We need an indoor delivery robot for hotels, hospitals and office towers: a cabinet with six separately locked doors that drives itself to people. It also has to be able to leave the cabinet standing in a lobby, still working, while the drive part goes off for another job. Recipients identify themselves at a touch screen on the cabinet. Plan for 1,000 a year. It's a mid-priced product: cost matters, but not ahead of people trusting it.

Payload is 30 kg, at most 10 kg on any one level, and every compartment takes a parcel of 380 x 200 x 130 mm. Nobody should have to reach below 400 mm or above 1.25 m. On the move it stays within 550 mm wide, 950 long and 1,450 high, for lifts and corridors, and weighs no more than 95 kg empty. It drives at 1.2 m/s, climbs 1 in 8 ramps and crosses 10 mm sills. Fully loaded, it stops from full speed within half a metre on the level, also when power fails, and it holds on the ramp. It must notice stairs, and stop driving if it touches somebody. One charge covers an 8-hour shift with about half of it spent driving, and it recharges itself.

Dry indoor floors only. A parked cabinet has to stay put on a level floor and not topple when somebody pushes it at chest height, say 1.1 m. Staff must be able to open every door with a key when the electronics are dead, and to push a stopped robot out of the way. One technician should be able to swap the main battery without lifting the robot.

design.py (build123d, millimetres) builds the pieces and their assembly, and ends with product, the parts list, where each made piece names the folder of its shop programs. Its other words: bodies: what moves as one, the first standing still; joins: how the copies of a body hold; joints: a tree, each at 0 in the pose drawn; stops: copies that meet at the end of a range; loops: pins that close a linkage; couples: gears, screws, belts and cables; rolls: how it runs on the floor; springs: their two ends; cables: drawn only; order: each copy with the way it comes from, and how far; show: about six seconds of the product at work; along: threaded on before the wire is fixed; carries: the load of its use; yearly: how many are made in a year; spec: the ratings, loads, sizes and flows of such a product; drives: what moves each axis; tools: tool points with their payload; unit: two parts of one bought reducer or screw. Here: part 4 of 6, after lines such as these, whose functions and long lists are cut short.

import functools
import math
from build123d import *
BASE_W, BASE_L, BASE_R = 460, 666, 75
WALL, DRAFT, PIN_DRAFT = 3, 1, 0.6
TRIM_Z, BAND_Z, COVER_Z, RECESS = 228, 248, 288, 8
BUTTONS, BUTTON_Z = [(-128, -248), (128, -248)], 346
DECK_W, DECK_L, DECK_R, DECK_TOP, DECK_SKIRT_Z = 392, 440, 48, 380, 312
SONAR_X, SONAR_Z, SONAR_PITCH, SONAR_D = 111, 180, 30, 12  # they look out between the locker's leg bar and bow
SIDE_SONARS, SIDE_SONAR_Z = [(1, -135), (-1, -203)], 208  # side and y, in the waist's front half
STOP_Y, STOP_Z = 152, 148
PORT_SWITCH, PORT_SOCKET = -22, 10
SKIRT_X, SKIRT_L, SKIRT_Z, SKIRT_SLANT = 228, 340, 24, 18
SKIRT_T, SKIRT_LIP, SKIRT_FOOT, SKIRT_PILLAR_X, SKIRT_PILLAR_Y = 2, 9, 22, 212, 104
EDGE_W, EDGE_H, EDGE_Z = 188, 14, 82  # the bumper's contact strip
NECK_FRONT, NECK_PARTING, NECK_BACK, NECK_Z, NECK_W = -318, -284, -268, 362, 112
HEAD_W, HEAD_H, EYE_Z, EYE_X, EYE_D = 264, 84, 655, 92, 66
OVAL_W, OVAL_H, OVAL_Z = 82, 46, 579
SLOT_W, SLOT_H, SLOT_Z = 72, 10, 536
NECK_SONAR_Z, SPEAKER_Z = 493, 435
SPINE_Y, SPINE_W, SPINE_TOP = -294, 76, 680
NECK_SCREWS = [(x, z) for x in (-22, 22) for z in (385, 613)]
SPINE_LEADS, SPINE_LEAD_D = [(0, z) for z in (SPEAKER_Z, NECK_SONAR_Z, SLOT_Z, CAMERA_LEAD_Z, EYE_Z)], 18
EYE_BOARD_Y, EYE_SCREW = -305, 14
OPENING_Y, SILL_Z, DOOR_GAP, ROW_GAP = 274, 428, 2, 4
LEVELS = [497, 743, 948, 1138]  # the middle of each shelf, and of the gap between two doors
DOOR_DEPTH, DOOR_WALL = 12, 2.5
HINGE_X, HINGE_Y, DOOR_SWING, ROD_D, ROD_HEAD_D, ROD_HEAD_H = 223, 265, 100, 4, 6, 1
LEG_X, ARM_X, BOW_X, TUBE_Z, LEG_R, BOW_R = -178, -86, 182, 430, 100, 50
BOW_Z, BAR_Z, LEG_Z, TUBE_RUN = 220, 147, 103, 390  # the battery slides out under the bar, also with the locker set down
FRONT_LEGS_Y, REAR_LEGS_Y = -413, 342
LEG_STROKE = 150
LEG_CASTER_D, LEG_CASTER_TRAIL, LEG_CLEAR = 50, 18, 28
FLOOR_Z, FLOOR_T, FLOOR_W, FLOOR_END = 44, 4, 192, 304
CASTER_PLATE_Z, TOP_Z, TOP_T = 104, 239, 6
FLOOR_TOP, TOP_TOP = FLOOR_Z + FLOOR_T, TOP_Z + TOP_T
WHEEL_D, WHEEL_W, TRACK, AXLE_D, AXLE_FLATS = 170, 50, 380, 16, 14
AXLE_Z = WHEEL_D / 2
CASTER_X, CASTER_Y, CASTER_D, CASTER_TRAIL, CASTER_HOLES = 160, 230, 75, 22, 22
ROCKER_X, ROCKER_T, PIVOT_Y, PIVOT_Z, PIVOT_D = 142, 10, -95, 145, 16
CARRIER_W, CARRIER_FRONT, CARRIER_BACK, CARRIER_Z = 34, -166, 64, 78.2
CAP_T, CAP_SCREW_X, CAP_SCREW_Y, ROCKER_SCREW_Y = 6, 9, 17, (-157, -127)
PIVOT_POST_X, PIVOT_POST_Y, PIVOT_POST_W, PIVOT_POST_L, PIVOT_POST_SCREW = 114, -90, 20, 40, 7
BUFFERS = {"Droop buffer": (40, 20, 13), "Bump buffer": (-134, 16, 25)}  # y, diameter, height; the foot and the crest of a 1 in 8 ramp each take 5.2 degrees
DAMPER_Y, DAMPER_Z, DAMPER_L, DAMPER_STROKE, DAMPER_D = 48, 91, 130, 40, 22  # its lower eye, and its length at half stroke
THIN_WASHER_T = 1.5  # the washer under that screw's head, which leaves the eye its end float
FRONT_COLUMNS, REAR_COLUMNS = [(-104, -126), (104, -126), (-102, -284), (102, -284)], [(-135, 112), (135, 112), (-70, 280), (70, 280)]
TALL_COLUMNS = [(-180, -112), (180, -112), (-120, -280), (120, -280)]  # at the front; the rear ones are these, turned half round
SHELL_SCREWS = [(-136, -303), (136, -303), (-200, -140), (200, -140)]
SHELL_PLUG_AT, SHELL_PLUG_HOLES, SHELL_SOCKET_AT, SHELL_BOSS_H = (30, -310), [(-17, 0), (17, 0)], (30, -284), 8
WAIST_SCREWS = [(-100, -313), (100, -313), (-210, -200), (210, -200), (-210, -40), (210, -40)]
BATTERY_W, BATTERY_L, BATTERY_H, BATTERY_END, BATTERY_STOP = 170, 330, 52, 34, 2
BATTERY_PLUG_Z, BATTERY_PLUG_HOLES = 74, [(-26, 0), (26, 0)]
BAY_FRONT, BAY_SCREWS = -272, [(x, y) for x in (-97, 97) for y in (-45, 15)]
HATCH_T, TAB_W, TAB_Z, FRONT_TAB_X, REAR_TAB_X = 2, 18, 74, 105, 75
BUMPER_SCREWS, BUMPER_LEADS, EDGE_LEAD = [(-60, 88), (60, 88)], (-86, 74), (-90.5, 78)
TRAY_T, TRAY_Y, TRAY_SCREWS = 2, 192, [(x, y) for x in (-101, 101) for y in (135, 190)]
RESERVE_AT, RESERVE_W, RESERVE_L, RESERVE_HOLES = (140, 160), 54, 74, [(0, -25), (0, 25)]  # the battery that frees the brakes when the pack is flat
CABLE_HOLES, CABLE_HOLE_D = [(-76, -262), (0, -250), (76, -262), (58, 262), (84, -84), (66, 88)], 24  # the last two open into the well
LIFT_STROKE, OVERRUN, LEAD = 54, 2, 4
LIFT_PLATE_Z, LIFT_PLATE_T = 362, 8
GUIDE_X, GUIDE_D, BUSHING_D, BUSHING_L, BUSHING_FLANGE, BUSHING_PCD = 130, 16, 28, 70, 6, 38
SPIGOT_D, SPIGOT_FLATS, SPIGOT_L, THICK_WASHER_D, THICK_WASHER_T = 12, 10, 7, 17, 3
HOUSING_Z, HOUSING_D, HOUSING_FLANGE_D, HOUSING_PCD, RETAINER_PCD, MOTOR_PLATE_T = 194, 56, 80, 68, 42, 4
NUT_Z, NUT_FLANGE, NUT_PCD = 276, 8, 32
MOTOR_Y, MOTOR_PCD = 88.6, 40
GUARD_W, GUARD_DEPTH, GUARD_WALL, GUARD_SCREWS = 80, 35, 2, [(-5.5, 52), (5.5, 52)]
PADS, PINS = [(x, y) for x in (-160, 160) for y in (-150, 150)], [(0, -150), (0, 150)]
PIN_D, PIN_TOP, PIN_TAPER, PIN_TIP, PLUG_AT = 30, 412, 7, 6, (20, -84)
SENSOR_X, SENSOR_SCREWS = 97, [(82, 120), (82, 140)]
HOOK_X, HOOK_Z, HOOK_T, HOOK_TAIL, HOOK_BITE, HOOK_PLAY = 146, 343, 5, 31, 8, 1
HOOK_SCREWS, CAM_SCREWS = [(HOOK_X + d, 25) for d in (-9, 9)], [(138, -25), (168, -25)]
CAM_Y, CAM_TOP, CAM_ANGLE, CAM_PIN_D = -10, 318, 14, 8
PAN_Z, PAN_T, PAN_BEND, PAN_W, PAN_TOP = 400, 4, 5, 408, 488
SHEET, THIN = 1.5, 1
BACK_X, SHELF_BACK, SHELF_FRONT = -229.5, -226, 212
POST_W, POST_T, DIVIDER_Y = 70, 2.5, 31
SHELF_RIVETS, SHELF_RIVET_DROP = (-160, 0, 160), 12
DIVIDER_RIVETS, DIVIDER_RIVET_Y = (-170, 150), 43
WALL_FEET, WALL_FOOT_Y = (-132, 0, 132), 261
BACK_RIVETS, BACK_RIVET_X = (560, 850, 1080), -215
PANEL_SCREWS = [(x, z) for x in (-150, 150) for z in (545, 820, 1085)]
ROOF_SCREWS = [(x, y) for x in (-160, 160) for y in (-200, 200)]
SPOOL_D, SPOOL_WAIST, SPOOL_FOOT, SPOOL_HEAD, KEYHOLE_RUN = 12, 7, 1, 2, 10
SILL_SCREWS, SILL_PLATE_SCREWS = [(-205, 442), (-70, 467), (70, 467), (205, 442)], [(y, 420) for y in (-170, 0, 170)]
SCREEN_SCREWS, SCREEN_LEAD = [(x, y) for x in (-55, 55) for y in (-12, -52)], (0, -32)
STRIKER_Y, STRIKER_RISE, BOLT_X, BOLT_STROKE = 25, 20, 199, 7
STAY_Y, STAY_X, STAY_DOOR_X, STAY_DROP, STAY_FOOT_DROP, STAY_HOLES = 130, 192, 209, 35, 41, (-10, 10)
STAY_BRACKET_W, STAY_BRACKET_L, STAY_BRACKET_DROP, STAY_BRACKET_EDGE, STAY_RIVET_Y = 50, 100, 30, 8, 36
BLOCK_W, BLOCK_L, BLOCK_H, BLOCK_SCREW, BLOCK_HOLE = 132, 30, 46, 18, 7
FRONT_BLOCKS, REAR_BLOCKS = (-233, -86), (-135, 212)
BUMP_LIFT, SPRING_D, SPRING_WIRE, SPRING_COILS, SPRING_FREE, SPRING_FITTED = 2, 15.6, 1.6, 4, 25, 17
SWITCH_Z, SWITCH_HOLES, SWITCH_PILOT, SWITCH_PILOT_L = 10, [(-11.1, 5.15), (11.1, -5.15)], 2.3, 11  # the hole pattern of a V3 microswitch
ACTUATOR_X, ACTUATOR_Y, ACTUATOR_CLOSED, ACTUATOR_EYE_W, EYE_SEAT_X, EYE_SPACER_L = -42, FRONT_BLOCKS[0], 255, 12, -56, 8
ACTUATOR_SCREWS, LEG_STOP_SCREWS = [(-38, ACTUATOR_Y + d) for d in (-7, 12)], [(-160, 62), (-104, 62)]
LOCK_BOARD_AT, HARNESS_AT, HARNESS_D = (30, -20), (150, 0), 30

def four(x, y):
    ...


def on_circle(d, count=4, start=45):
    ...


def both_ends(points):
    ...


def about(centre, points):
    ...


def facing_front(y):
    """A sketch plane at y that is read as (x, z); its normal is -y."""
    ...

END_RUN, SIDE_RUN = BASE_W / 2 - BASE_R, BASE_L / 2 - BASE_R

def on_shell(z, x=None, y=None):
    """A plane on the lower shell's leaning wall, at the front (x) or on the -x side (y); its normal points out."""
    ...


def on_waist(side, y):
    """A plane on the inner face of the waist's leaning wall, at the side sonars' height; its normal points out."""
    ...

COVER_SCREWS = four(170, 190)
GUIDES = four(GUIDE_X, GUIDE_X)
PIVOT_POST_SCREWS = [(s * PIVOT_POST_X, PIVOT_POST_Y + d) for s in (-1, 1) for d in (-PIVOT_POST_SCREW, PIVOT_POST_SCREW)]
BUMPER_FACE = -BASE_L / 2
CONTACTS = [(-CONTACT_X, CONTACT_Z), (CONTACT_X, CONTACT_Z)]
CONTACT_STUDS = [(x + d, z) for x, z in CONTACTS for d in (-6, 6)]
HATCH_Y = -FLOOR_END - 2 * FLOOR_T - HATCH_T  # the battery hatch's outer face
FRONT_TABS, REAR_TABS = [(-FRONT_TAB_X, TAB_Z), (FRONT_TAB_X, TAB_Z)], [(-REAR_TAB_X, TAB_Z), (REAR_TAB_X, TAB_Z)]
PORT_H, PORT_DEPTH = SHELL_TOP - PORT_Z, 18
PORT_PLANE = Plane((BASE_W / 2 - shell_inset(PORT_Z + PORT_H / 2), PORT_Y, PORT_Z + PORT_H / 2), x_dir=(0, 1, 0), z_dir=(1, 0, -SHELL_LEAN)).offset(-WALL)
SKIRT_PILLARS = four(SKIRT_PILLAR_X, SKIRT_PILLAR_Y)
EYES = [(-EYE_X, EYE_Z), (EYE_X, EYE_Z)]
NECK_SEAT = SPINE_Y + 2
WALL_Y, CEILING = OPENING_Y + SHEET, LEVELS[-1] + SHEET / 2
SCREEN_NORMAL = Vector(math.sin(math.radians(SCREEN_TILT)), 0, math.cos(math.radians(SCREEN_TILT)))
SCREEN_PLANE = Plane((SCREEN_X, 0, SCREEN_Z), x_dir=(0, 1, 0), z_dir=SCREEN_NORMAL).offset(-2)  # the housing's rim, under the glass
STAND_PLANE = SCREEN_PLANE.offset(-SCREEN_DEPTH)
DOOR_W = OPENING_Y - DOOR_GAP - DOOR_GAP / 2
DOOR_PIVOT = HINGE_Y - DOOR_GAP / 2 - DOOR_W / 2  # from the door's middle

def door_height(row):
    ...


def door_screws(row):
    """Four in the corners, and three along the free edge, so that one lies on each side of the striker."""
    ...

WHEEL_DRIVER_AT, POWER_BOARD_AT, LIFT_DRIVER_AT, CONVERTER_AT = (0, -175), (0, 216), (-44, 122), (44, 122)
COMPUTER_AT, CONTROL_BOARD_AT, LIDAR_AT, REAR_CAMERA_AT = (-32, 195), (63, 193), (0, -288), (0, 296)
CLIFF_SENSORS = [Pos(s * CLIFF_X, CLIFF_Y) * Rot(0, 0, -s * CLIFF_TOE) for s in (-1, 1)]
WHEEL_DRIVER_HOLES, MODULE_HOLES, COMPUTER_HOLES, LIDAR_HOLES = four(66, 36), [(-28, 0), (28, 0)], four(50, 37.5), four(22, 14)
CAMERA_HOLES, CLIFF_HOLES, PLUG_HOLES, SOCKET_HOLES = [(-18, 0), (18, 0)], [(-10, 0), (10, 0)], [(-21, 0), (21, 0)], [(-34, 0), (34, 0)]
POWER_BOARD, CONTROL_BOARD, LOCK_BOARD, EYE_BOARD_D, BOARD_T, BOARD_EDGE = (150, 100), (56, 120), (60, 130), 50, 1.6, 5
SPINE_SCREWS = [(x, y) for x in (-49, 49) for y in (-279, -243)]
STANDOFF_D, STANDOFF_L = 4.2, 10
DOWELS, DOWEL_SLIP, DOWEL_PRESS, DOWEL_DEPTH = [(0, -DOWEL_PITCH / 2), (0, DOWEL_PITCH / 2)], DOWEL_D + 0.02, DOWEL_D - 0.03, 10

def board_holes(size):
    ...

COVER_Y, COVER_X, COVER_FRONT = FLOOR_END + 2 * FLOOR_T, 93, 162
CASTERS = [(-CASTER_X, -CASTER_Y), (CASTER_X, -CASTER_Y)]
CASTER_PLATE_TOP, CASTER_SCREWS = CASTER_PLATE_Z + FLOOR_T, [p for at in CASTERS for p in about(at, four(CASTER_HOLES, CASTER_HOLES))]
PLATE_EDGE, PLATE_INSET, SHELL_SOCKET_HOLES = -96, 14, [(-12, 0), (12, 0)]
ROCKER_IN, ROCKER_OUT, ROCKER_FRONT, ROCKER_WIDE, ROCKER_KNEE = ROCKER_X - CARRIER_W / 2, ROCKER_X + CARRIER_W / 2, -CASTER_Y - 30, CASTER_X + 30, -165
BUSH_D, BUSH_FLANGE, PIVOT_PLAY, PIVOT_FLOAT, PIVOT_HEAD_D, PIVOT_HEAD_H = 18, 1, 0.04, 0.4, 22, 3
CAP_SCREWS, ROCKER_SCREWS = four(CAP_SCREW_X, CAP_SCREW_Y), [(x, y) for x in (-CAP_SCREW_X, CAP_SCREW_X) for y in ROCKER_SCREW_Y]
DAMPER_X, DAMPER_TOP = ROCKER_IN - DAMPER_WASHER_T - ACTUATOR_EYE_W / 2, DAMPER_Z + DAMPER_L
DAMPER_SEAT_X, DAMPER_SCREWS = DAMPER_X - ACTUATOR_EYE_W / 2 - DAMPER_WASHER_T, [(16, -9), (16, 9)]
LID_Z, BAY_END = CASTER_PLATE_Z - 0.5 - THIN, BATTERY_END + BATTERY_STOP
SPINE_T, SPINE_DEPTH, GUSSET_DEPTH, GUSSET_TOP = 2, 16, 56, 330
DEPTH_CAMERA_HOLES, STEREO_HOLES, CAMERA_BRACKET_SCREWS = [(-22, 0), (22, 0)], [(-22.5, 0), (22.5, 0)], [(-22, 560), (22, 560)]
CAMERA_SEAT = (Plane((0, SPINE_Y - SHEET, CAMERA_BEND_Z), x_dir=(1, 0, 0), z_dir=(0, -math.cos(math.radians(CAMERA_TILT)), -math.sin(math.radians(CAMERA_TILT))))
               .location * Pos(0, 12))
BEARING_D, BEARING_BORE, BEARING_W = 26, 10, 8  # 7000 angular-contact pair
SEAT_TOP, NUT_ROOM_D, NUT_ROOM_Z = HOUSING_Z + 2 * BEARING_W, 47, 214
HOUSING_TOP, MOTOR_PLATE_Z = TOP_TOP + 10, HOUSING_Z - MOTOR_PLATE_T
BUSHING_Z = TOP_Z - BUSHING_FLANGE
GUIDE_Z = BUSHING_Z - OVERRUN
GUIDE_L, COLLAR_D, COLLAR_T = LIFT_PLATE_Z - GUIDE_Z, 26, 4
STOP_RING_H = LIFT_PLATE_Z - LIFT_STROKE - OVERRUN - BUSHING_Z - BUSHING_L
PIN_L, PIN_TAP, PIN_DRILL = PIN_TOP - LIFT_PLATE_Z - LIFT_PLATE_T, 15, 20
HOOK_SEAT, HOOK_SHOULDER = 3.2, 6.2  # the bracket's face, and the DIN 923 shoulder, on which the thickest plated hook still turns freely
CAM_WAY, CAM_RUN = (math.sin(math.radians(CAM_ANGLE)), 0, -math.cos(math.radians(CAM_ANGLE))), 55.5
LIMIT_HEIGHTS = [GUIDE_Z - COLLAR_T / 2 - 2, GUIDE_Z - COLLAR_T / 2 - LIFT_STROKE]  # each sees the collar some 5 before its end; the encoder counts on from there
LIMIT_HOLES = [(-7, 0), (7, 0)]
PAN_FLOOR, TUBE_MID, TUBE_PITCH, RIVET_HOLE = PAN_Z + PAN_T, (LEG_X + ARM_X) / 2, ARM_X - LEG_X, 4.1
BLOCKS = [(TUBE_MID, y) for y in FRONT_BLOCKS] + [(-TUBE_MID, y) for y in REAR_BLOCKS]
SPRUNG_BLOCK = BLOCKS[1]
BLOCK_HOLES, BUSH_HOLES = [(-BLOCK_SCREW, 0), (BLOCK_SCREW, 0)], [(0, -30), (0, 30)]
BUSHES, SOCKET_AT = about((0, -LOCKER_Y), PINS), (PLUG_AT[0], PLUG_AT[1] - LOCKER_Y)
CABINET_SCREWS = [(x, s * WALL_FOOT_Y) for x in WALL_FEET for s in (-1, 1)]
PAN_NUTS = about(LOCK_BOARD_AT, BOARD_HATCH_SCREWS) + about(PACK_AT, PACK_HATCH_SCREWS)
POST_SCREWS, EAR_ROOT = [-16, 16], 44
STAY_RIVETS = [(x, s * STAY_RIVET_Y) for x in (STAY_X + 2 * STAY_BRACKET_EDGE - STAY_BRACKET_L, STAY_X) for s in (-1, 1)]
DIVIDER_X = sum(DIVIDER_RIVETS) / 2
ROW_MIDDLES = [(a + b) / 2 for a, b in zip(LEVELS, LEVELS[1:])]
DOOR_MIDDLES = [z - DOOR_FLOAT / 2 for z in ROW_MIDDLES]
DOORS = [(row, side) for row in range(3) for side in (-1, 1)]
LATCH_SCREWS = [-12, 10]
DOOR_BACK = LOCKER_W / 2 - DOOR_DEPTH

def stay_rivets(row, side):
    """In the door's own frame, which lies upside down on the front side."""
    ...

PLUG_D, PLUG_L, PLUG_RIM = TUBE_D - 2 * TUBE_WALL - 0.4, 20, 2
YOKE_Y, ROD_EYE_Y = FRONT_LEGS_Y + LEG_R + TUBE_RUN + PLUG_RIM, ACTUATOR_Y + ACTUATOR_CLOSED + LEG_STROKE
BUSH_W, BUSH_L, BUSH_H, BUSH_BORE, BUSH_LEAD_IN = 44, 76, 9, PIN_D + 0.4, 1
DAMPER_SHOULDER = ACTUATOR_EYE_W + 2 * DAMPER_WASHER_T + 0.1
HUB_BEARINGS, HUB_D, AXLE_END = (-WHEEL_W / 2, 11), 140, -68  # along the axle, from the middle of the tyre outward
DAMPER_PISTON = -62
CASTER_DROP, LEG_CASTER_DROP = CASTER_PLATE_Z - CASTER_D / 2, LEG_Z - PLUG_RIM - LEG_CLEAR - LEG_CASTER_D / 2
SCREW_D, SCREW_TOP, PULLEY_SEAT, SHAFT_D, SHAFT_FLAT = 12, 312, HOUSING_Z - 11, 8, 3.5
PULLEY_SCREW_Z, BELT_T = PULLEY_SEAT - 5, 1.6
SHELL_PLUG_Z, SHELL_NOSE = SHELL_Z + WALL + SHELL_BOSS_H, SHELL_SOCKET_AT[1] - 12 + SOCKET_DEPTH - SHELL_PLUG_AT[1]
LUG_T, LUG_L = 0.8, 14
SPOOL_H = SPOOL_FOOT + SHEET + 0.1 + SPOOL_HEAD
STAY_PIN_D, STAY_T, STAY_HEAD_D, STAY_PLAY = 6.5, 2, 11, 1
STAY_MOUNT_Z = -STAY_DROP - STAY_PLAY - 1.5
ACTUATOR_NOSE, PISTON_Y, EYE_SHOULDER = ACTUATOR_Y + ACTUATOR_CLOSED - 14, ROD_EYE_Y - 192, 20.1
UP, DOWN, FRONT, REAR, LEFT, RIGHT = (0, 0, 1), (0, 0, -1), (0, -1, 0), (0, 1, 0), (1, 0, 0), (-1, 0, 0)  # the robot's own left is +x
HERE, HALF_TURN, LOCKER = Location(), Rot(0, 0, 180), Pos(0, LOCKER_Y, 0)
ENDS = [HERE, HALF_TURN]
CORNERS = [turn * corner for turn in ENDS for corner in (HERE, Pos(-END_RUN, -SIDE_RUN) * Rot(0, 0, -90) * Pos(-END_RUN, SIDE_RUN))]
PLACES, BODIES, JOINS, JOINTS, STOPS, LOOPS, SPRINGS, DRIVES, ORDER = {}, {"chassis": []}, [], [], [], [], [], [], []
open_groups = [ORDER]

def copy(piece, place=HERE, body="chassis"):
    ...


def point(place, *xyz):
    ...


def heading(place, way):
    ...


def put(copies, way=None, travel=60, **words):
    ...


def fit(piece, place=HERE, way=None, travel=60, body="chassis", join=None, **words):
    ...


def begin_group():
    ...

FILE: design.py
def end_group(name, way=None, travel=60, **words):
    steps = open_groups.pop()
    open_groups[-1].append({"group": name, "steps": steps})
    put(["@" + name], way, travel, **words)


def fasten(piece, plane, points, frame=HERE, body="chassis", travel=25, **words):
    """Fasteners whose heads sit on a plane; they come in against its normal."""
    at = frame * plane.location
    return put([copy(piece, at * Pos(*p), body) for p in points], heading(at, UP), travel, **words)


def above(z):
    return Plane.XY.offset(z)


def below(z):
    return Plane((0, 0, z), x_dir=(1, 0, 0), z_dir=DOWN)


def flipped(points):
    """Points of the plan, as a plane that looks down or back reads them."""
    return [(x, -y) for x, y in points]


def behind(y):
    return Plane((0, y, 0), x_dir=(1, 0, 0), z_dir=REAR)


def joint(name, kind, on, at, axis, **words):
    JOINTS.append({"name": name, "type": kind, "on": on, "moves": name, "at": list(at), "axis": list(axis), **words})


def stop(name, at, *between):
    STOPS.append({"joint": name, "at": at, "between": list(between)})


def panel_mount(piece, nut, place, wall, body="chassis"):
    fit(piece, place, heading(place, UP), 50, body)
    fit(nut, place * Pos(0, 0, -wall) * Rot(180, 0, 0), heading(place, DOWN), 45, body)


def pin_eye(seat, way, body):
    """A spacer and a shoulder screw carry an eye of the actuator."""
    fit("Eye spacer", seat, way, 30, body)
    fasten("Shoulder screw 8x20", above(EYE_SHOULDER), [(0, 0)], seat, body, 35)


def pin_damper(seat, way, body):
    """A damper's eye turns close to its seat, between two washers on a hardened shoulder screw, which is tightened to 10 N m."""
    fit("Nylon washer M10", seat, way, 30, body)
    fasten("Thin washer M10", above(DAMPER_SHOULDER - THIN_WASHER_T), [(0, 0)], seat, body)
    fasten("Shoulder screw 10x16", above(DAMPER_SHOULDER), [(0, 0)], seat, body, 35)


def seats(plane, points):
    return [plane.location * Pos(*p) for p in points]


def fit_clinched(piece, size, nuts, place=HERE, way=None, travel=60, body="chassis"):
    """A sheet with self-clinching nuts, given in its own frame; they are pressed in before it is fitted."""
    begin_group()
    sheet = fit(piece, place, body=body)
    for at in (place * nut for nut in nuts):
        fit(f"Clinch nut M{size}", at, heading(at, UP), 10, body, (sheet, "press"))
    end_group(sheet.lower(), way, travel)
    return sheet


def fit_board(piece, size, at, sheet, z, frame=HERE, body="chassis"):
    holes = about(at, board_holes(size))
    for p in holes:
        fit("Standoff M3x10", frame * Pos(*p, z), DOWN, 15, body, (sheet, "press"))
    fit(piece, frame * Pos(*at, z + STANDOFF_L), UP, 60, body)
    fasten("Button screw M3x6", above(z + STANDOFF_L + BOARD_T), holes, frame, body)


# Floor plate with the power board, the lift's driver and the battery's sleeve
floor_plate = fit("Floor plate")
fit_board("Power board", POWER_BOARD, POWER_BOARD_AT, floor_plate, FLOOR_Z)
for piece, at in (("Lift driver", LIFT_DRIVER_AT), ("Converter", CONVERTER_AT)):
    fit(piece, Pos(*at, FLOOR_TOP), UP)
    fasten("Button screw M4x10", below(FLOOR_Z), flipped(about(at, MODULE_HOLES)))
begin_group()
lid = fit("Battery lid")
fit("Battery stop", facing_front(BAY_END).location * Pos(0, LID_Z - 12), FRONT, 20, join=(lid, "glue"))
fit("Battery plug", behind(BAY_END + THIN).location * Pos(0, -BATTERY_PLUG_Z), REAR, 30)
fasten("Button screw M3x6", facing_front(BAY_END), about((0, BATTERY_PLUG_Z), BATTERY_PLUG_HOLES))
end_group("battery lid", UP)
fasten("Button screw M4x6", above(FLOOR_TOP + THIN), BAY_SCREWS)


def fit_caster(end, at, body="chassis"):
    """It is changed from below."""
    name = f"{end} {'left' if at.position.X > 0 else 'right'} caster"
    put([copy("Caster mount", at, body), copy("Caster fork", at, f"{name} swivel"), copy("Caster wheel", at * Pos(0, CASTER_TRAIL, -CASTER_DROP) * Rot(0, 90, 0), name)], DOWN)
    fasten("Button screw M6x12", below(-3), four(CASTER_HOLES, CASTER_HOLES), at, body)
    joint(f"{name} swivel", "hinge", body, point(at, 0, 0, -13), UP)
    joint(name, "hinge", f"{name} swivel", point(at, 0, CASTER_TRAIL, -CASTER_DROP), LEFT)


def rocker_swing(piece):
    """The angle at which the axle carrier meets a buffer's far edge."""
    y, d, height = BUFFERS[piece]
    reach, drop, rise = abs(y - PIVOT_Y) + d / 2, PIVOT_Z - FLOOR_TOP - height, PIVOT_Z - CARRIER_Z
    return round(math.copysign(math.degrees(math.atan2(drop, reach) - math.asin(rise / math.hypot(reach, drop))), PIVOT_Y - y), 2)


# Suspension: on each side a rocker joins the drive wheel and the front caster, so that the wheel's grip grows with the load and the caster yields to a sill.
# A damper on its tail keeps the body from dropping onto the buffers, or back onto the rear casters, after a knock
for side, s, turn in zip(("left", "right"), (1, -1), ENDS):
    rocker, wheel, at = f"{side} suspension", f"{side} wheel", Pos(s * ROCKER_X, 0, 0)
    hub, pivot = (Plane((s * x, y, z), x_dir=(0, s, 0), z_dir=(s, 0, 0)).location for x, y, z in ((TRACK / 2, 0, AXLE_Z), (PIVOT_POST_X - PIVOT_POST_W / 2, PIVOT_Y, PIVOT_Z)))
    out = heading(pivot, UP)
    buffers = {piece: fasten(piece, above(FLOOR_TOP), [(s * ROCKER_X, y)])[0] for piece, (y, _, _) in BUFFERS.items()}
    begin_group()
    carrier = fit("Axle carrier", at * Pos(0, 0, CARRIER_Z), body=rocker)
    for seat in (pivot * Pos(0, 0, PIVOT_POST_W + BUSH_FLANGE), pivot * Pos(0, 0, PIVOT_POST_W + BUSH_FLANGE + CARRIER_W) * Rot(180, 0, 0)):
        fit("Pivot bush", seat, heading(seat, DOWN), 20, rocker, (carrier, "press"))
    fit("Pivot pin", pivot, out, 70)
    post = fit("Pivot post", Pos(s * PIVOT_POST_X, PIVOT_POST_Y, FLOOR_TOP), heading(pivot, DOWN), 30)
    for p in about((s * PIVOT_POST_X, PIVOT_POST_Y), DOWELS):
        fit("Dowel 4x12", Pos(*p, FLOOR_Z), DOWN, 20, join=(post, "press"))
    fit("Stop collar", pivot * Pos(0, 0, -COLLAR_T), heading(pivot, DOWN), 20)
    fasten("Button screw M6x16", below(-COLLAR_T), [(0, 0)], pivot)
    fasten("Set screw M4x6", facing_front(PIVOT_Y - (PIVOT_D - PIVOT_PLAY) / 2 - 6), [(s * PIVOT_POST_X, PIVOT_Z)], travel=15)
    motor = [copy("Hub stator", hub, rocker), copy("Hub rotor", hub, wheel), copy("Tyre", hub, wheel), copy("Hub brake", hub, rocker), copy("Hub brake disc", hub, wheel)]
    put(motor + [copy(ring, hub * Pos(0, 0, z), body) for z in HUB_BEARINGS for ring, body in (("Hub bearing inner ring", rocker), ("Hub bearing outer ring", wheel))], DOWN, 130)
    fit("Axle cap", at * Pos(0, 0, AXLE_Z - AXLE_FLATS / 2 - CAP_T), DOWN, 90, rocker)
    fasten("Button screw M5x16", below(AXLE_Z - AXLE_FLATS / 2 - CAP_T), CAP_SCREWS, at, rocker)
    fit("Rocker arm", Pos(0, 0, CASTER_PLATE_Z + ROCKER_T / 2) * Rot(0, 90 - 90 * s, 0), UP, 80, rocker)
    fasten("Button screw M6x35", below(CARRIER_Z), flipped(ROCKER_SCREWS), at, rocker, 45)
    damper, top = f"{side} damper", Pos(s * DAMPER_X, DAMPER_Y, DAMPER_TOP)
    put([copy("Damper", top, damper), copy("Damper rod", top, f"{damper} rod")], heading(pivot, DOWN))
    pin_damper(Plane((s * ROCKER_IN, DAMPER_Y, DAMPER_Z), z_dir=(-s, 0, 0)).location, REAR, rocker)
    fit_caster("front", Pos(s * CASTER_X, -CASTER_Y, CASTER_PLATE_Z), rocker)
    end_group(f"{side} drive", UP, 120)
    fasten("Button screw M6x16", below(FLOOR_Z), flipped([p for p in PIVOT_POST_SCREWS if p[0] * s > 0]))
    joint(rocker, "hinge", "chassis", (s * ROCKER_X, PIVOT_Y, PIVOT_Z), LEFT, range=[rocker_swing(piece) for piece in BUFFERS], holds_by="load")
    joint(wheel, "hinge", rocker, point(hub, 0, 0, 0), LEFT)
    joint(damper, "hinge", "chassis", point(top, 0, 0, 0), LEFT)
    joint(f"{damper} rod", "slide", damper, point(top, 0, 0, DAMPER_PISTON), UP)
    LOOPS.append({"between": [f"{damper} rod", rocker], "at": point(top, 0, 0, -DAMPER_L), "axis": list(LEFT)})
    for piece, name in buffers.items():
        stop(rocker, rocker_swing(piece), carrier, name)
    DRIVES.append({"joint": wheel, "by": motor[:2], "rated": 6, "peak": 16, "speed": 810, "brake": True})  # two brakes of 12 N m stop 114 kg from 1.2 m/s in 0.3 m, or 0.6 m down 1 in 8, and hold twice its pull there

# Front and rear plate on short columns, and the board tray, which comes out behind the rear shell
for p in FRONT_COLUMNS + REAR_COLUMNS:
    fit("Short column", Pos(*p, FLOOR_TOP), UP)
    fasten("Button screw M6x16", below(FLOOR_Z), flipped([p]))
for end, turn, columns in zip(("front", "rear"), ENDS, (FRONT_COLUMNS, REAR_COLUMNS)):
    begin_group()
    if end == "front":
        front_plate = fit("Front plate")
        fit("Wheel driver", Pos(*WHEEL_DRIVER_AT, CASTER_PLATE_TOP), UP)
        fasten("Button screw M4x10", below(CASTER_PLATE_Z), flipped(about(WHEEL_DRIVER_AT, WHEEL_DRIVER_HOLES)))
        for x in (44, -44):
            fit("Tall cable holder", Pos(x, -108, CASTER_PLATE_TOP) * Rot(0, 0, 90), UP, join=(front_plate, "glue"))
    else:
        fit_clinched("Caster plate", 6, seats(above(CASTER_PLATE_TOP), CASTER_SCREWS), turn)
        for p in CASTERS:
            fit_caster(end, Pos(*point(turn, *p, CASTER_PLATE_Z)))
        fit("Reserve battery", Pos(*RESERVE_AT, CASTER_PLATE_TOP), UP)
        fasten("Button screw M3x10", below(CASTER_PLATE_Z), flipped(about(RESERVE_AT, RESERVE_HOLES)))
    for piece, at, holes in (*(("Cliff sensor", at, CLIFF_HOLES) for at in CLIFF_SENSORS), ("Shell socket", Pos(*SHELL_SOCKET_AT), SHELL_SOCKET_HOLES)):
        fit(piece, turn * at * Pos(0, 0, CASTER_PLATE_TOP), UP)
        fasten("Button screw M3x10", below(CASTER_PLATE_Z), flipped(holes), turn * at)
    for p in TALL_COLUMNS:
        fit("Tall column", turn * Pos(*p, CASTER_PLATE_TOP), UP)
    fasten("Button screw M6x16", below(CASTER_PLATE_Z), flipped(TALL_COLUMNS), turn)
    end_group(f"{end} plate", UP, 250)
    fasten("Button screw M6x16", above(CASTER_PLATE_TOP), columns)
begin_group()
tray = fit("Board tray")
fit_board("Control board", CONTROL_BOARD, CONTROL_BOARD_AT, tray, CASTER_PLATE_TOP)
fit("Computer", Pos(*COMPUTER_AT, CASTER_PLATE_TOP + TRAY_T), UP)
fasten("Button screw M4x8", below(CASTER_PLATE_TOP), flipped(about(COMPUTER_AT, COMPUTER_HOLES)))
end_group("tray", UP, 140)
fasten("Button screw M4x6", above(CASTER_PLATE_TOP + TRAY_T), TRAY_SCREWS)

# Top plate with the lift, the lidar and the neck's spine, built aside
begin_group()
top_plate = fit("Top plate")
screw_housing = fit("Screw housing", HERE, UP, 70)
fasten("Cap screw M5x16", above(HOUSING_TOP), on_circle(HOUSING_PCD))
begin_group()
ball_screw, ball_nut = put([copy("Ball screw", HERE, "lift screw"), copy("Ball nut", Pos(0, 0, NUT_Z), "lift")])
fit("Nut carrier", Pos(0, 0, NUT_Z + NUT_FLANGE), UP, 40, "lift")
fasten("Cap screw M4x16", below(NUT_Z), on_circle(NUT_PCD), body="lift")
fit("Thrust collar", Pos(0, 0, SEAT_TOP), DOWN, 60, "lift screw", (ball_screw, "press"))
end_group("ball screw", UP, 110)
for z in (HOUSING_Z + BEARING_W, HOUSING_Z):
    inner, outer = put([copy("Thrust bearing inner ring", Pos(0, 0, z), "lift screw"), copy("Thrust bearing outer ring", Pos(0, 0, z))], DOWN)
    JOINS.append([inner, ball_screw, "press"])  # on a k5 seat; the motor plate clamps the outer rings
for k in (1, 2):  # the second nut jams the first
    fit("Lock nut", Pos(0, 0, HOUSING_Z - 5 * k), DOWN, 40, "lift screw")
fit("Motor plate", HERE, DOWN, 40)
fasten("Button screw M5x12", below(MOTOR_PLATE_Z), on_circle(RETAINER_PCD))
MOTOR = Pos(0, MOTOR_Y, 0)
lift_motor = put([copy("Lift motor", MOTOR), copy("Lift motor shaft", MOTOR, "lift motor")], UP, 100)
fasten("Button screw M4x12", below(MOTOR_PLATE_Z), on_circle(MOTOR_PCD), MOTOR)
fit("Motor pulley", MOTOR, DOWN, 35, "lift motor")
fit("Screw pulley", HERE, DOWN, 35, "lift screw")
for at, body in ((HERE, "lift screw"), (MOTOR, "lift motor")):
    fasten("Set screw M4x6", Plane.YZ.offset(SHAFT_FLAT + 6), [(0, PULLEY_SCREW_Z)], at, body, 15)
fit("Belt", in_place="wound")  # with the motor slid in, it is laid round the small pulley and pushed onto the large one, which has no flanges
fit("Belt guard", HERE, DOWN, 40)
fasten("Button screw M4x6", below(MOTOR_PLATE_Z - GUARD_WALL), flipped(GUARD_SCREWS), travel=45)
for p in GUIDES:
    bushing = fit("Guide bushing", Pos(*p, BUSHING_Z), DOWN, 80)
    fasten("Button screw M4x12", below(BUSHING_Z), on_circle(BUSHING_PCD), Pos(*p))
    begin_group()
    post = fit("Guide post", Pos(*p, GUIDE_Z), body="lift")
    collar = fit("Stop collar", Pos(*p, GUIDE_Z - COLLAR_T), DOWN, 20, "lift")
    fasten("Button screw M6x16", below(GUIDE_Z - COLLAR_T), [(0, 0)], Pos(*p), "lift")
    end_group(f"guide {len(PLACES['Guide post'])}", DOWN, 140)
    stop_ring = fit("Stop ring", Pos(*p, LIFT_PLATE_Z - STOP_RING_H), UP, 30, "lift", (post, "press"))  # stretched onto the post, which hangs by it on the bushing until the deck goes on
begin_group()
fit("Sensor bracket")
for z in LIMIT_HEIGHTS:
    fit("Limit sensor", Plane.YZ.offset(SENSOR_X).location * Pos(GUIDE_X, z), LEFT, 20)
    fasten("Button screw M3x8", Plane((SENSOR_X - SPINE_T, GUIDE_X, z), x_dir=REAR, z_dir=RIGHT), LIMIT_HOLES)
end_group("limit sensors", DOWN, 90)
fasten("Button screw M4x8", below(TOP_Z - SPINE_T), flipped(SENSOR_SCREWS))
fit("Lidar", Pos(*LIDAR_AT, TOP_Z), DOWN)
fit("Rear camera", Pos(*REAR_CAMERA_AT, TOP_Z) * Rot(180, 0, 0), DOWN)
fasten("Button screw M3x12", above(TOP_TOP), about(LIDAR_AT, LIDAR_HOLES) + about(REAR_CAMERA_AT, CAMERA_HOLES))
for turn in ENDS:
    fit("Hook cam", turn, UP)
    fasten("Button screw M4x8", above(TOP_TOP + SPINE_T), CAM_SCREWS, turn)
DAMPER_SEATS = [Pos(s * DAMPER_SEAT_X, DAMPER_Y) * turn for s, turn in zip((1, -1), ENDS)]
for at in DAMPER_SEATS:
    fit("Damper bracket", at, DOWN)
    fasten("Washer M5", below(TOP_Z - FLOOR_T), DAMPER_SCREWS, at)
    fasten("Button screw M5x10", below(TOP_Z - FLOOR_T - 1), DAMPER_SCREWS, at)
spine = fit("Neck spine", HERE, UP)
fasten("Button screw M5x8", above(TOP_TOP + SPINE_T), SPINE_SCREWS)
for p in CABLE_HOLES:
    fit("Cable bush 24", Pos(*p, TOP_TOP), UP, 20, join=(top_plate, "press"))
for p in SPINE_LEADS:
    fit("Cable bush 18", behind(NECK_SEAT).location * Pos(*flipped([p])[0]), REAR, 20, join=(spine, "press"))
end_group("upper works", UP, 120)
fasten("Button screw M6x16", above(TOP_TOP), both_ends(TALL_COLUMNS) + PIVOT_POST_SCREWS)
for at in (seat * Plane.YZ.location * Pos(0, DAMPER_TOP) for seat in DAMPER_SEATS):
    pin_damper(at, FRONT, "chassis")
    fasten("Nut M8", below(-FLOOR_T), [(0, 0)], at, travel=15)  # the screw's neck leaves little thread in the bracket

# Shells, from the bottom up
for end, turn in zip(("front", "rear"), ENDS):
    begin_group()
    shell = fit("Lower shell", turn)
    for x in (-SONAR_X, SONAR_X):
        at = turn * on_shell(SONAR_Z, x=x).offset(-WALL).location
        fit("Sonar", at, heading(at, DOWN), 30, join=(shell, "glue"))
    at = turn * on_shell(STOP_Z, y=-STOP_Y).location
    put([copy("Stop button body", at), copy("Stop button head", at)], heading(at, UP), 55)
    fit("Stop button nut", at * Pos(0, 0, -WALL) * Rot(180, 0, 0), heading(at, DOWN), 50)
    begin_group()
    at = turn * PORT_PLANE.location
    well = fit("Port well", at)
    if end == "front":
        fit("Main switch", at * Pos(PORT_SWITCH, 0, 2 - PORT_DEPTH), heading(at, UP), 40, join=(well, "press"))
    else:
        fit("Service socket", at * Pos(PORT_SWITCH, 0, 2 - PORT_DEPTH), heading(at, UP), 40, join=(well, "press"))
    panel_mount("Charging socket" if end == "front" else "Network socket", "Panel nut M16", at * Pos(PORT_SOCKET, 0, 2 - PORT_DEPTH), 2)
    end_group(f"{end} port", heading(at, DOWN), 30)
    JOINS.append([well, shell, "glue"])
    fit("Shell plug", turn * Pos(*SHELL_PLUG_AT, SHELL_PLUG_Z), UP, 90)
    fasten("Tapping screw 3.9x13", above(SHELL_PLUG_Z + 3), about(SHELL_PLUG_AT, SHELL_PLUG_HOLES), turn)
    end_group(f"{end} shell", heading(turn, FRONT), 340)
fasten("Skirt pillar", below(FLOOR_Z), SKIRT_PILLARS)
for turn in ENDS:
    fit("Side skirt", turn, heading(turn, LEFT), 60)
    fasten("Button screw M5x10", below(SKIRT_Z), SKIRT_PILLARS[1::2], turn)
    fasten("Tapping screw 3.9x13", below(CASTER_PLATE_Z), flipped(SHELL_SCREWS[:2]), turn)
    fasten("Tapping screw 3.9x16", below(CASTER_PLATE_Z - SKIRT_T), [(x, s * y) for x, y in SHELL_SCREWS[3:] for s in (-1, 1)], turn)
waists = []
for end, turn in zip(("front", "rear"), ENDS):
    begin_group()
    waists.append(fit("Waist", turn))
    for at in (turn * on_waist(*place).location for place in SIDE_SONARS):
        fit("Sonar", at, heading(at, DOWN), 30, join=(waists[-1], "glue"))
    end_group(f"{end} waist", heading(turn, FRONT), 340)
fasten("Button screw M4x8", above(BAND_Z), both_ends(WAIST_SCREWS))
for k, corner in enumerate(CORNERS):
    waist, out = waists[k // 2], heading(corner, (0.7071, -0.7071, 0))
    fit("Amber lamp", corner, out, 30, join=(waist, "glue"))
    fit("Amber lens", corner, out, 30, join=(waist, "glue"))
    fit("Corner window", corner, out, 30, join=(waist, "glue"))
    fit("Corner sensor", corner * Pos(END_RUN, -SIDE_RUN, 0) * Rot(0, 0, 45) * Pos(0, 22 - BASE_R, BAND_Z), UP, 50, join=(waist, "glue"))
for waist, turn in zip(waists, ENDS):
    fit("End light strip", turn * Pos(0, 12.5 - BASE_L / 2, BAND_Z), UP, 50, join=(waist, "glue"))
    fit("Side light strip", turn * Pos(BASE_W / 2 - 12.5, 0, BAND_Z) * Rot(0, 0, 90), UP, 50, join=(waist, "glue"))
    fit("End band", turn, heading(turn, FRONT), 40, join=(waist, "glue"))
    band = fit("Side band", turn, heading(turn, LEFT), 40)
    JOINS.extend([band, half, "glue"] for half in waists)
begin_group()
cover = fit("Top cover")
for p in BUTTONS:
    panel_mount("Push button", "Panel nut M16", Pos(*p, BUTTON_Z), WALL)
fit("Cable holder", Pos(84, -127, TOP_TOP + WALL) * Rot(0, 0, 90), UP, join=(cover, "glue"))
end_group("top cover", UP, 450)
fasten("Button screw M4x8", above(TOP_TOP + WALL), COVER_SCREWS)

# Neck
begin_group()
fit_clinched("Camera bracket", 3, seats(facing_front(SPINE_Y - SHEET), CAMERA_BRACKET_SCREWS))
fit("Depth camera", CAMERA_SEAT, heading(CAMERA_SEAT, UP))
fasten("Button screw M3x6", below(-SHEET), DEPTH_CAMERA_HOLES, CAMERA_SEAT)
end_group("depth camera", FRONT)
fit("Stereo camera", facing_front(SPINE_Y).location * Pos(0, EYE_Z), FRONT)
fasten("Button screw M3x8", behind(NECK_SEAT), flipped(CAMERA_BRACKET_SCREWS + about((0, EYE_Z), STEREO_HOLES)))
begin_group()
neck = fit("Neck front")
visor = fit("Visor", facing_front(NECK_FRONT).location * Pos(0, EYE_Z), FRONT, join=(neck, "glue"))
fit("Oval window", facing_front(NECK_FRONT + 1).location * Pos(0, OVAL_Z), FRONT, join=(neck, "glue"))
for p in EYES:
    fit("Eye lens", facing_front(NECK_FRONT - 2).location * Pos(*p), FRONT, join=(visor, "glue"))
    fit("Eye board", facing_front(EYE_BOARD_Y + BOARD_T).location * Pos(*p), REAR)
    fasten("Tapping screw 2.9x9.5", behind(EYE_BOARD_Y + BOARD_T), flipped(about(p, [(-EYE_SCREW, 0), (EYE_SCREW, 0)])))
for piece, z in (("Line sensor", SLOT_Z), ("Sonar", NECK_SONAR_Z), ("Speaker", SPEAKER_Z)):
    fit(piece, facing_front(NECK_FRONT + WALL).location * Pos(0, z), REAR, join=(neck, "glue"))
end_group("face", FRONT)
fit("Neck back", HERE, REAR)
fasten("Tapping screw 3.9x16", behind(NECK_SEAT + 2.5), flipped(NECK_SCREWS), travel=45)

# Deck. It goes on with the ball nut wound down, where the four posts hang on their rings at the height of the nut carrier; the flats in the plate keep them from turning
begin_group()
lift_plate = fit("Lift plate", body="lift")
fit("Deck plug", Pos(*PLUG_AT, LIFT_PLATE_Z + LIFT_PLATE_T), UP, body="lift")
fasten("Button screw M3x14", below(LIFT_PLATE_Z), flipped(about(PLUG_AT, PLUG_HOLES)), body="lift")
fit("Cable holder", Pos(-60, -109, LIFT_PLATE_Z) * Rot(180, 0, 90), DOWN, body="lift", join=(lift_plate, "glue"))
for p in PINS:
    fit("Docking pin", Pos(*p, PIN_TOP - PIN_L), UP, body="lift")
fasten("Button screw M8x20", below(LIFT_PLATE_Z), flipped(PINS), body="lift")
for side, turn in zip(("left", "right"), ENDS):  # they hold the locker down while the lift is up, and need no power for it
    hook, at = f"{side} hook", turn * facing_front(0).location * Pos(HOOK_X, HOOK_Z)
    begin_group()
    fit("Hook bracket", turn, body="lift")
    begin_group()
    claw = fit("Hook", at, body=hook)
    pin = fit("Dowel 8x20", at * Pos(0, -HOOK_TAIL, -HOOK_T / 2), heading(at, UP), 25, hook, (claw, "press"))
    end_group(f"{side} claw", heading(at, UP), 30)
    fasten("Shoulder screw 8x6", above(HOOK_SHOULDER - HOOK_SEAT), [(0, 0)], at, "lift")
    end_group(hook, DOWN, 70)
    fasten("Button screw M5x12", above(LIFT_PLATE_Z + LIFT_PLATE_T), HOOK_SCREWS, turn, "lift")
    joint(hook, "hinge", "lift", point(at, 0, 0, 0), heading(at, UP))
    LOOPS.append({"between": ["chassis", hook], "type": "slot", "at": point(at, 0, -HOOK_TAIL, SPINE_T / 2 - CAM_Y), "axis": heading(at, UP), "along": heading(turn, CAM_WAY)})
end_group("lift plate", UP)
fasten("Thick washer M6", above(LIFT_PLATE_Z + LIFT_PLATE_T), GUIDES, body="lift")
fasten("Button screw M6x16", above(LIFT_PLATE_Z + LIFT_PLATE_T + THICK_WASHER_T), GUIDES, body="lift")
fasten("Button screw M5x20", above(LIFT_PLATE_Z + LIFT_PLATE_T), on_circle(NUT_PCD), body="lift")
fit("Deck cover", HERE, UP, 100, "lift")
pads = fasten("Deck pad", above(DECK_TOP), PADS, body="lift")
LIFT_RANGE = [-LIFT_STROKE - OVERRUN, OVERRUN]
joint("lift", "slide", "chassis", (0, 0, NUT_Z), UP, range=LIFT_RANGE)
joint("lift screw", "hinge", "chassis", (0, 0, HOUSING_Z + BEARING_W), UP)
joint("lift motor", "hinge", "chassis", (0, MOTOR_Y, HOUSING_Z + 10), UP)
stop("lift", LIFT_RANGE[0], stop_ring, bushing)
stop("lift", LIFT_RANGE[1], collar, bushing)
DRIVES.append({"joint": "lift", "by": lift_motor, "rated": 900, "peak": 1800, "speed": 10, "brake": True})

# The battery goes in last. It slides out at the front, with the robot on its wheels, once the bumper is off
fit("Battery", Pos(0, BATTERY_END - BATTERY_L / 2, FLOOR_TOP), FRONT, 380)
begin_group()
bumper = fit("Bumper")
fit("Safety edge", facing_front(BUMPER_FACE).location * Pos(0, EDGE_Z), FRONT, 20, join=(bumper, "glue"))
for x, z in CONTACTS:
    begin_group()
    contact = fit("Charging contact", facing_front(BUMPER_FACE).location * Pos(x, z))
    for d in (-6, 6):
        fit("Stud M3x15", behind(BUMPER_FACE - 2).location * Pos(x + d, -z), FRONT, 20, join=(contact, "press"))
    end_group(f"contact {len(PLACES['Charging contact'])}", FRONT, 20)
LUG_SEAT = BUMPER_FACE + WALL + 0.5 + 2.4
fasten("Washer M3", behind(BUMPER_FACE + WALL), flipped(CONTACT_STUDS), travel=40)
fasten("Nut M3", behind(BUMPER_FACE + WALL + 0.5), flipped(CONTACT_STUDS), travel=40)
for p, angle in zip(flipped(CONTACT_STUDS[::2]), (180, 225)):  # each lug lies between two nuts, so that no plastic is in its clamp
    fit("Cable lug", behind(LUG_SEAT).location * Pos(*p) * Rot(0, 0, angle), REAR, 40)
    fasten("Nut M3", behind(LUG_SEAT + LUG_T), [p], travel=40)
begin_group()
hatch = fit("Battery hatch")
fit("Cable bush 18", facing_front(HATCH_Y).location * Pos(*BUMPER_LEADS), FRONT, 20, join=(hatch, "press"))
fit("Battery pad", behind(HATCH_Y + HATCH_T).location * Pos(0, -BATTERY_PLUG_Z + 5), REAR, 20, join=(hatch, "glue"))
end_group("battery hatch", REAR, 30)
fasten("Tapping screw 3.9x13", behind(HATCH_Y + HATCH_T), flipped(BUMPER_SCREWS))
end_group("bumper", FRONT)
fasten("Button screw M4x12", facing_front(HATCH_Y - WALL), FRONT_TABS, travel=40)
fit("Board cover", HERE, REAR, 200)
fasten("Button screw M4x8", behind(COVER_Y + SHEET), flipped(REAR_TABS))


# Locker
def fit_legs(end, frame, body, guides):
    """A welded leg frame with its casters, threaded through two guides and closed by the yoke."""
    begin_group()
    leg = fit("Leg", frame, body=body)
    brace, arm, bar, bow = (fit(piece, frame, heading(frame, LEFT), 400, body) for piece in ("Leg brace", "Leg arm", "Leg bar", "Leg bow"))
    JOINS.extend([a, b, "weld"] for a, b in ((bar, leg), (bar, bow), (bow, leg), (brace, leg), (brace, arm), (arm, bow)))  # TIG all round, in a jig
    for x, owner in ((LEG_X, leg), (BOW_X, bow)):
        fit("Tube plug", frame * Pos(x, 0, LEG_Z), DOWN, 30, body, (owner, "weld"))
    for x, owner in ((LEG_X, leg), (ARM_X, arm)):
        fit("Tube plug", frame * Pos(x, LEG_R + TUBE_RUN, TUBE_Z) * Rot(90, 0, 0), heading(frame, REAR), 30, body, (owner, "weld"))
    for x in (LEG_X, BOW_X):
        at = frame * Pos(x, 0, LEG_Z - PLUG_RIM) * Rot(0, 0, 170 if end == "front" else 90)
        name = f"{end} {'left' if at.position.X > 0 else 'right'} leg caster"
        wheels = at * Pos(0, LEG_CASTER_TRAIL, -LEG_CASTER_DROP)
        put([copy("Leg caster stem", at, body), copy("Leg caster body", at, f"{name} swivel"), copy("Leg caster wheels", wheels * Rot(0, 90, 0), name)], DOWN, 30)
        joint(f"{name} swivel", "hinge", body, point(at, 0, 0, -20), UP)
        joint(name, "hinge", f"{name} swivel", point(wheels, 0, 0, 0), heading(at, LEFT), holds_by=[*BODIES[name], *BODIES[f"{name} swivel"]])  # a drag brake: the parked locker stays put, but rolls at 16 N, well before it tips
    blocks = [fit("Leg guide", LOCKER * Pos(*p, PAN_FLOOR) * Rot(90, 0, 0), heading(frame, REAR), 400, "leg bumper" if p == SPRUNG_BLOCK else "locker") for p in guides]
    if end == "front":
        at = LOCKER * facing_front(SPRUNG_BLOCK[1] - BLOCK_L / 2).location * Pos(SPRUNG_BLOCK[0], PAN_FLOOR + SWITCH_Z)
        fit("Bump switch", at, DOWN, 40, "leg bumper")
        fasten("Tapping screw 2.9x19", above(10), SWITCH_HOLES, at, "leg bumper", 30)
    face = LEG_R + TUBE_RUN + PLUG_RIM + FLOOR_T
    yoke = fit("Leg yoke", frame * facing_front(face).location * Pos(0, TUBE_Z), heading(frame, REAR), body=body)
    heads = fasten("Button screw M10x20", behind(face), flipped([(LEG_X, TUBE_Z), (ARM_X, TUBE_Z)]), frame, body)
    if end == "rear":  # this frame is bolted to its inner guide
        fasten("Button screw M6x45", behind(face), flipped([(TUBE_MID, TUBE_Z)]), frame, body, 50)
        fasten("Lock nut M6", facing_front(face - FLOOR_T - BLOCK_L), [(TUBE_MID, TUBE_Z)], frame, body)
    end_group(f"{end} legs", UP, 420)
    holes = [p for at in guides if at != SPRUNG_BLOCK for p in about(at, BLOCK_HOLES)]
    fasten("Button screw M6x60", below(PAN_Z), flipped(holes), LOCKER, "locker", 70)
    fasten("Lock nut M6", above(PAN_FLOOR + BLOCK_H), holes, LOCKER, "locker")
    return yoke, blocks[1], heads[0]


def rivets(grip, plane, points, frame=LOCKER):
    fasten(f"Rivet 4x{grip:g}", plane, points, frame, "locker", 10)


begin_group()
PAN_SIDE = Plane((PAN_W / 2 - PAN_T, 0, 0), x_dir=REAR, z_dir=RIGHT)
pan = fit_clinched("Locker pan", 4, seats(above(PAN_FLOOR), PAN_NUTS) + seats(PAN_SIDE, flipped(SILL_PLATE_SCREWS)), LOCKER, body="locker")
for piece, at in zip(("Round bush", "Slotted bush"), BUSHES):
    fit(piece, LOCKER * Pos(*at, PAN_Z), UP, body="locker")
    fasten("Button screw M4x16", below(PAN_Z), flipped(about(at, BUSH_HOLES)), LOCKER, "locker")
    fasten("Lock nut M4", above(PAN_Z + BUSH_H), about(at, BUSH_HOLES), LOCKER, "locker")
fit("Locker socket", LOCKER * Pos(*SOCKET_AT, PAN_FLOOR), UP, body="locker")
fasten("Button screw M3x10", below(PAN_Z), flipped(about(SOCKET_AT, SOCKET_HOLES)), LOCKER, "locker")
yoke, inner_guide, tube_end = fit_legs("front", LOCKER * Pos(0, FRONT_LEGS_Y, 0), "legs", BLOCKS[:2])
# The front legs are the bumper while the locker is carried: 50 to 70 N on their bar or bow tips them about the outer guide, lifts the inner one against its springs and trips the switch
holes, top = about(SPRUNG_BLOCK, BLOCK_HOLES), PAN_FLOOR + BLOCK_H
fasten("Bolt M6x80", below(PAN_Z), flipped(holes), LOCKER, "locker", 90)
bump_stop, _ = fasten("Lock nut M6", above(top + BUMP_LIFT), holes, LOCKER, "locker", 35)
for p in holes:
    spring = fit("Guide spring", LOCKER * Pos(*p, top), UP, 40, "locker")
    SPRINGS.append({"copy": spring, "from": ["leg bumper", point(LOCKER, *p, top)], "to": ["locker", point(LOCKER, *p, top + SPRING_FITTED)]})
fasten("Thick washer M6", above(top + SPRING_FITTED), holes, LOCKER, "locker")
fasten("Lock nut M6", above(top + SPRING_FITTED + THICK_WASHER_T), holes, LOCKER, "locker")
leg_stop = fit("Leg stop", LOCKER, REAR, 50, "locker")
fasten("Button screw M6x10", below(PAN_Z), flipped(LEG_STOP_SCREWS), LOCKER, "locker")
fit("Actuator bracket", LOCKER, UP, body="locker")
fasten("Button screw M5x8", below(PAN_Z), flipped(ACTUATOR_SCREWS), LOCKER, "locker")
at = LOCKER * Pos(ACTUATOR_X, 0, TUBE_Z)
actuator = put([copy("Leg actuator", at, "leg bumper"), copy("Leg actuator rod", at, "legs")], UP, 100)
for y, body in ((ACTUATOR_Y, "locker"), (ROD_EYE_Y, "legs")):
    pin_eye(LOCKER * Plane.YZ.offset(EYE_SEAT_X).location * Pos(y, TUBE_Z), UP, body)
fit_legs("rear", LOCKER * Pos(0, REAR_LEGS_Y, 0) * HALF_TURN, "locker", BLOCKS[:1:-1])
joint("locker", "slide", "lift", (0, 0, PAN_Z), UP, range=[0, 150], lifts_off=True, comes_out=True, holds_by="load", after={"lift": -LEG_CLEAR})  # when its casters land, the hooks have let go, and the floor lifts it off the pads
BUMP_ANGLE = round(math.degrees(BUMP_LIFT / (SPRUNG_BLOCK[1] + 5 - ACTUATOR_Y)), 2)
joint("leg bumper", "hinge", "locker", point(LOCKER, ACTUATOR_X, ACTUATOR_Y, TUBE_Z), LEFT, range=[0, BUMP_ANGLE])

stop("leg bumper", 0, inner_guide, pan)
stop("leg bumper", BUMP_ANGLE, inner_guide, bump_stop)
# The front legs run out so that the carrier can drive ahead, turn its neck past the locker's corner and leave by the door side
joint("legs", "slide", "leg bumper", point(LOCKER, TUBE_MID, sum(FRONT_BLOCKS) / 2, TUBE_Z), FRONT, range=[0, LEG_STROKE])
stop("locker", 0, pan, pads[0])
stop("legs", 0, tube_end, leg_stop)
stop("legs", LEG_STROKE, yoke, inner_guide)
DRIVES.append({"joint": "legs", "by": actuator, "rated": 140, "peak": 140, "speed": 15, "brake": True})  # limited by current, so that it can't crush; the brake is its self-locking screw


def fit_shelf(z, way=None):
    """Each but the lowest carries the brackets for the stays of the two doors below it."""
    at, inside = LOCKER * Pos(0, 0, z), Plane((SHELF_FRONT - SHEET, 0, -SHELF_RIVET_DROP), x_dir=REAR, z_dir=RIGHT)
    begin_group()
    shelf = fit_clinched({LEVELS[0]: "Bottom shelf", LEVELS[-1]: "Ceiling"}.get(z, "Shelf"), 4, seats(inside, [(y, 0) for y in POST_SCREWS]), at, body="locker")
    for stay in (at * Pos(0, s * STAY_Y) for s in (-1, 1) if z > LEVELS[0]):
        fit_clinched("Stay bracket", 4, seats(above(HATCH_T - STAY_BRACKET_DROP), [(STAY_X, 0)]), stay, DOWN, body="locker")
        rivets(SHEET + HATCH_T, above(SHEET / 2), STAY_RIVETS, stay)
    end_group(f"level {LEVELS.index(z)}", way)
    return shelf


# The cabinet. The key opens all doors; with the sill off, the latches then come out on their post. A door comes off when its end panel is lifted off and its rod drawn
begin_group()
shelves = [fit_shelf(LEVELS[0])]
for row, piece in enumerate(("Lower divider", "Middle divider", "Upper divider")):
    for turn in ENDS:
        fit(piece, LOCKER * Pos(DIVIDER_X, 0, ROW_MIDDLES[row]) * turn, UP, body="locker")
    rivets(SHEET + THIN * (2 if row else 1), above(LEVELS[row] + SHEET / 2 + THIN), [(x, s * DIVIDER_RIVET_Y) for x in DIVIDER_RIVETS for s in (-1, 1)])
    shelves.append(fit_shelf(LEVELS[row + 1], UP))
rivets(SHEET + THIN, above(CEILING), [(x, s * DIVIDER_RIVET_Y) for x in DIVIDER_RIVETS for s in (-1, 1)])
for shelf, z in zip(shelves, LEVELS):
    fit("Cable bush 30", LOCKER * Pos(*HARNESS_AT, z + SHEET / 2), UP, 20, "locker", (shelf, "press"))
fit("Release bar", LOCKER, UP, 700, "release bar")
begin_group()
fit("Latch post", LOCKER, body="locker")
latches = {}
for row, side in DOORS:
    name = f"{('lower', 'middle', 'upper')[row]} {'front' if side < 0 else 'rear'}"
    at = LOCKER * Pos(0, 0, DOOR_MIDDLES[row] + side * STRIKER_RISE) * Rot(0 if side > 0 else 180, 0, 0)
    latches[row, side] = name, *put([copy("Latch", at, "locker"), copy("Latch bolt", at, f"{name} latch")], RIGHT)
    fasten("Button screw M3x6", Plane.YZ.offset(SHELF_FRONT + POST_T), [(y, 0) for y in LATCH_SCREWS], at, "locker")
    joint(f"{name} latch", "slide", "locker", point(at, BOLT_X, 10, 0), (0, -side, 0), range=[0, BOLT_STROKE])
    for end in (0, BOLT_STROKE):
        stop(f"{name} latch", end, *latches[row, side][1:])
    DRIVES.append({"joint": f"{name} latch", "by": list(latches[row, side][1:]), "rated": 5, "peak": 15, "speed": 200})
end_group("latch post", LEFT)
fasten("Button screw M4x6", Plane.YZ.offset(SHELF_FRONT + POST_T), [(y, z - SHELF_RIVET_DROP) for y in POST_SCREWS for z in LEVELS], LOCKER, "locker")
for turn in ENDS:
    fit_clinched("End wall", 4, seats(above(PAN_FLOOR + SHEET), [(x, -WALL_FOOT_Y) for x in WALL_FEET]), LOCKER * turn, heading(turn, FRONT), body="locker")
    rivets(2 * SHEET, facing_front(-WALL_Y), [(x, z - SHELF_RIVET_DROP) for x in SHELF_RIVETS for z in LEVELS], LOCKER * turn)
fit("Back panel", LOCKER, RIGHT, body="locker")
for turn, s in zip(ENDS, (1, -1)):
    rivets(2 * SHEET, facing_front(-WALL_Y), [(s * BACK_RIVET_X, z) for z in BACK_RIVETS], LOCKER * turn)

DOOR_PIECES = {(0, -1): "Lower door", (0, 1): "Lower door", (1, -1): "Middle door", (1, 1): "Middle door", (2, -1): "Upper front door", (2, 1): "Upper rear door"}
for row, side in DOORS:
    name, latch, bolt = latches[row, side]
    body = f"{name} door"
    at = LOCKER * Plane((DOOR_BACK, side * (DOOR_GAP + DOOR_W) / 2, DOOR_MIDDLES[row]), x_dir=(0, side, 0), z_dir=LEFT).location
    stay = LOCKER * Pos(0, side * STAY_Y, LEVELS[row + 1])
    begin_group()
    leaf = fit(DOOR_PIECES[row, side], at, body=body)
    for way in (-1, 1):
        seat = at * Pos(DOOR_PIVOT, way * door_height(row) / 2, DOOR_DEPTH - 7) * Rot(way * 90, 0, 0)
        fit("Door bush", seat, heading(seat, DOWN), 10, body, (leaf, "press"))
    begin_group()
    striker = fit(("Lower liner", "Middle liner", "Upper liner")[row], at, body=body)
    _, arm, mount = put([copy("Stay foot", stay, body), copy("Stay arm", stay, f"{name} stay"), copy("Stay mount", stay, "locker")], RIGHT, 20)
    fasten(f"Rivet 4x{THIN + STAY_T:g}", above(THIN), stay_rivets(row, side), at, body, 10)
    end_group(f"{name} liner", RIGHT)
    fasten("Tapping screw 2.9x9.5", below(0), door_screws(row), at, body)
    end_group(body, LEFT, 260, aside={bolt: [0, -side * BOLT_STROKE, 0]})
    joint(body, "hinge", "locker", point(LOCKER, HINGE_X, side * HINGE_Y, DOOR_MIDDLES[row]), (0, 0, side), range=[0, DOOR_SWING], after={f"{name} latch": BOLT_STROKE}, holds_by=[striker, bolt])
    joint(f"{name} stay", "hinge", body, point(stay, STAY_DOOR_X, 0, STAY_T / 2 - STAY_DROP), UP)
    LOOPS.append({"between": [f"{name} stay", "locker"], "type": "slot", "at": point(stay, STAY_X, 0, STAY_T / 2 - STAY_DROP), "axis": list(UP), "along": list(RIGHT)})
    stop(body, 0, striker, latch)
    stop(body, DOOR_SWING, arm, mount)  # the stay acts 82 from the rod: 100 N on the door's edge is 320 N in it
for side in (-1, 1):
    fit("Hinge rod", LOCKER * Pos(HINGE_X, side * HINGE_Y, CEILING), UP, 670, "locker")
DOORS_OPEN = {name: [600, 0, 0] for body in BODIES if body.endswith("door") for name in BODIES[body]}
for z in LEVELS[1:]:
    fasten("Button screw M4x12", below(z + STAY_MOUNT_Z), [(STAY_X, -STAY_Y), (STAY_X, STAY_Y)], LOCKER, "locker", aside=DOORS_OPEN)


def fit_spools(plane, points, frame):
    fasten("Spool", plane, points, frame, "locker")
    fasten("Tapping screw 3.9x16", plane.offset(SPOOL_H), points, frame, "locker")


# Roof and end panels slide into keyholes, so that no screw is driven from inside: the panels lock the roof, and the sill locks the panels
begin_group()
fit("Roof", LOCKER, body="locker")
screen = fit("Screen housing", LOCKER * SCREEN_PLANE.location, tuple(SCREEN_NORMAL), body="locker")
fasten("Tapping screw 3.9x13", below(-WALL), flipped(SCREEN_SCREWS), LOCKER * STAND_PLANE.location, "locker")
fit("Display", LOCKER * SCREEN_PLANE.location, tuple(SCREEN_NORMAL), body="locker", join=(screen, "glue"))
fit_spools(below(CEILING + SPOOL_FOOT), ROOF_SCREWS, LOCKER)
end_group("roof", path=[[0, KEYHOLE_RUN, 0], [0, 0, 60]])
for end, turn in zip(("front", "rear"), ENDS):
    begin_group()
    fit("End panel", LOCKER * turn, body="locker")
    fit_spools(behind(-WALL_Y - SPOOL_FOOT), flipped(PANEL_SCREWS), LOCKER * turn)
    end_group(f"{end} panel", path=[[0, 0, KEYHOLE_RUN], [60 * way for way in heading(turn, FRONT)]])
end_group("cabinet", UP, 120)
fasten("Security screw M4x8", below(PAN_Z), flipped(CABINET_SCREWS), LOCKER, "locker")
begin_group()
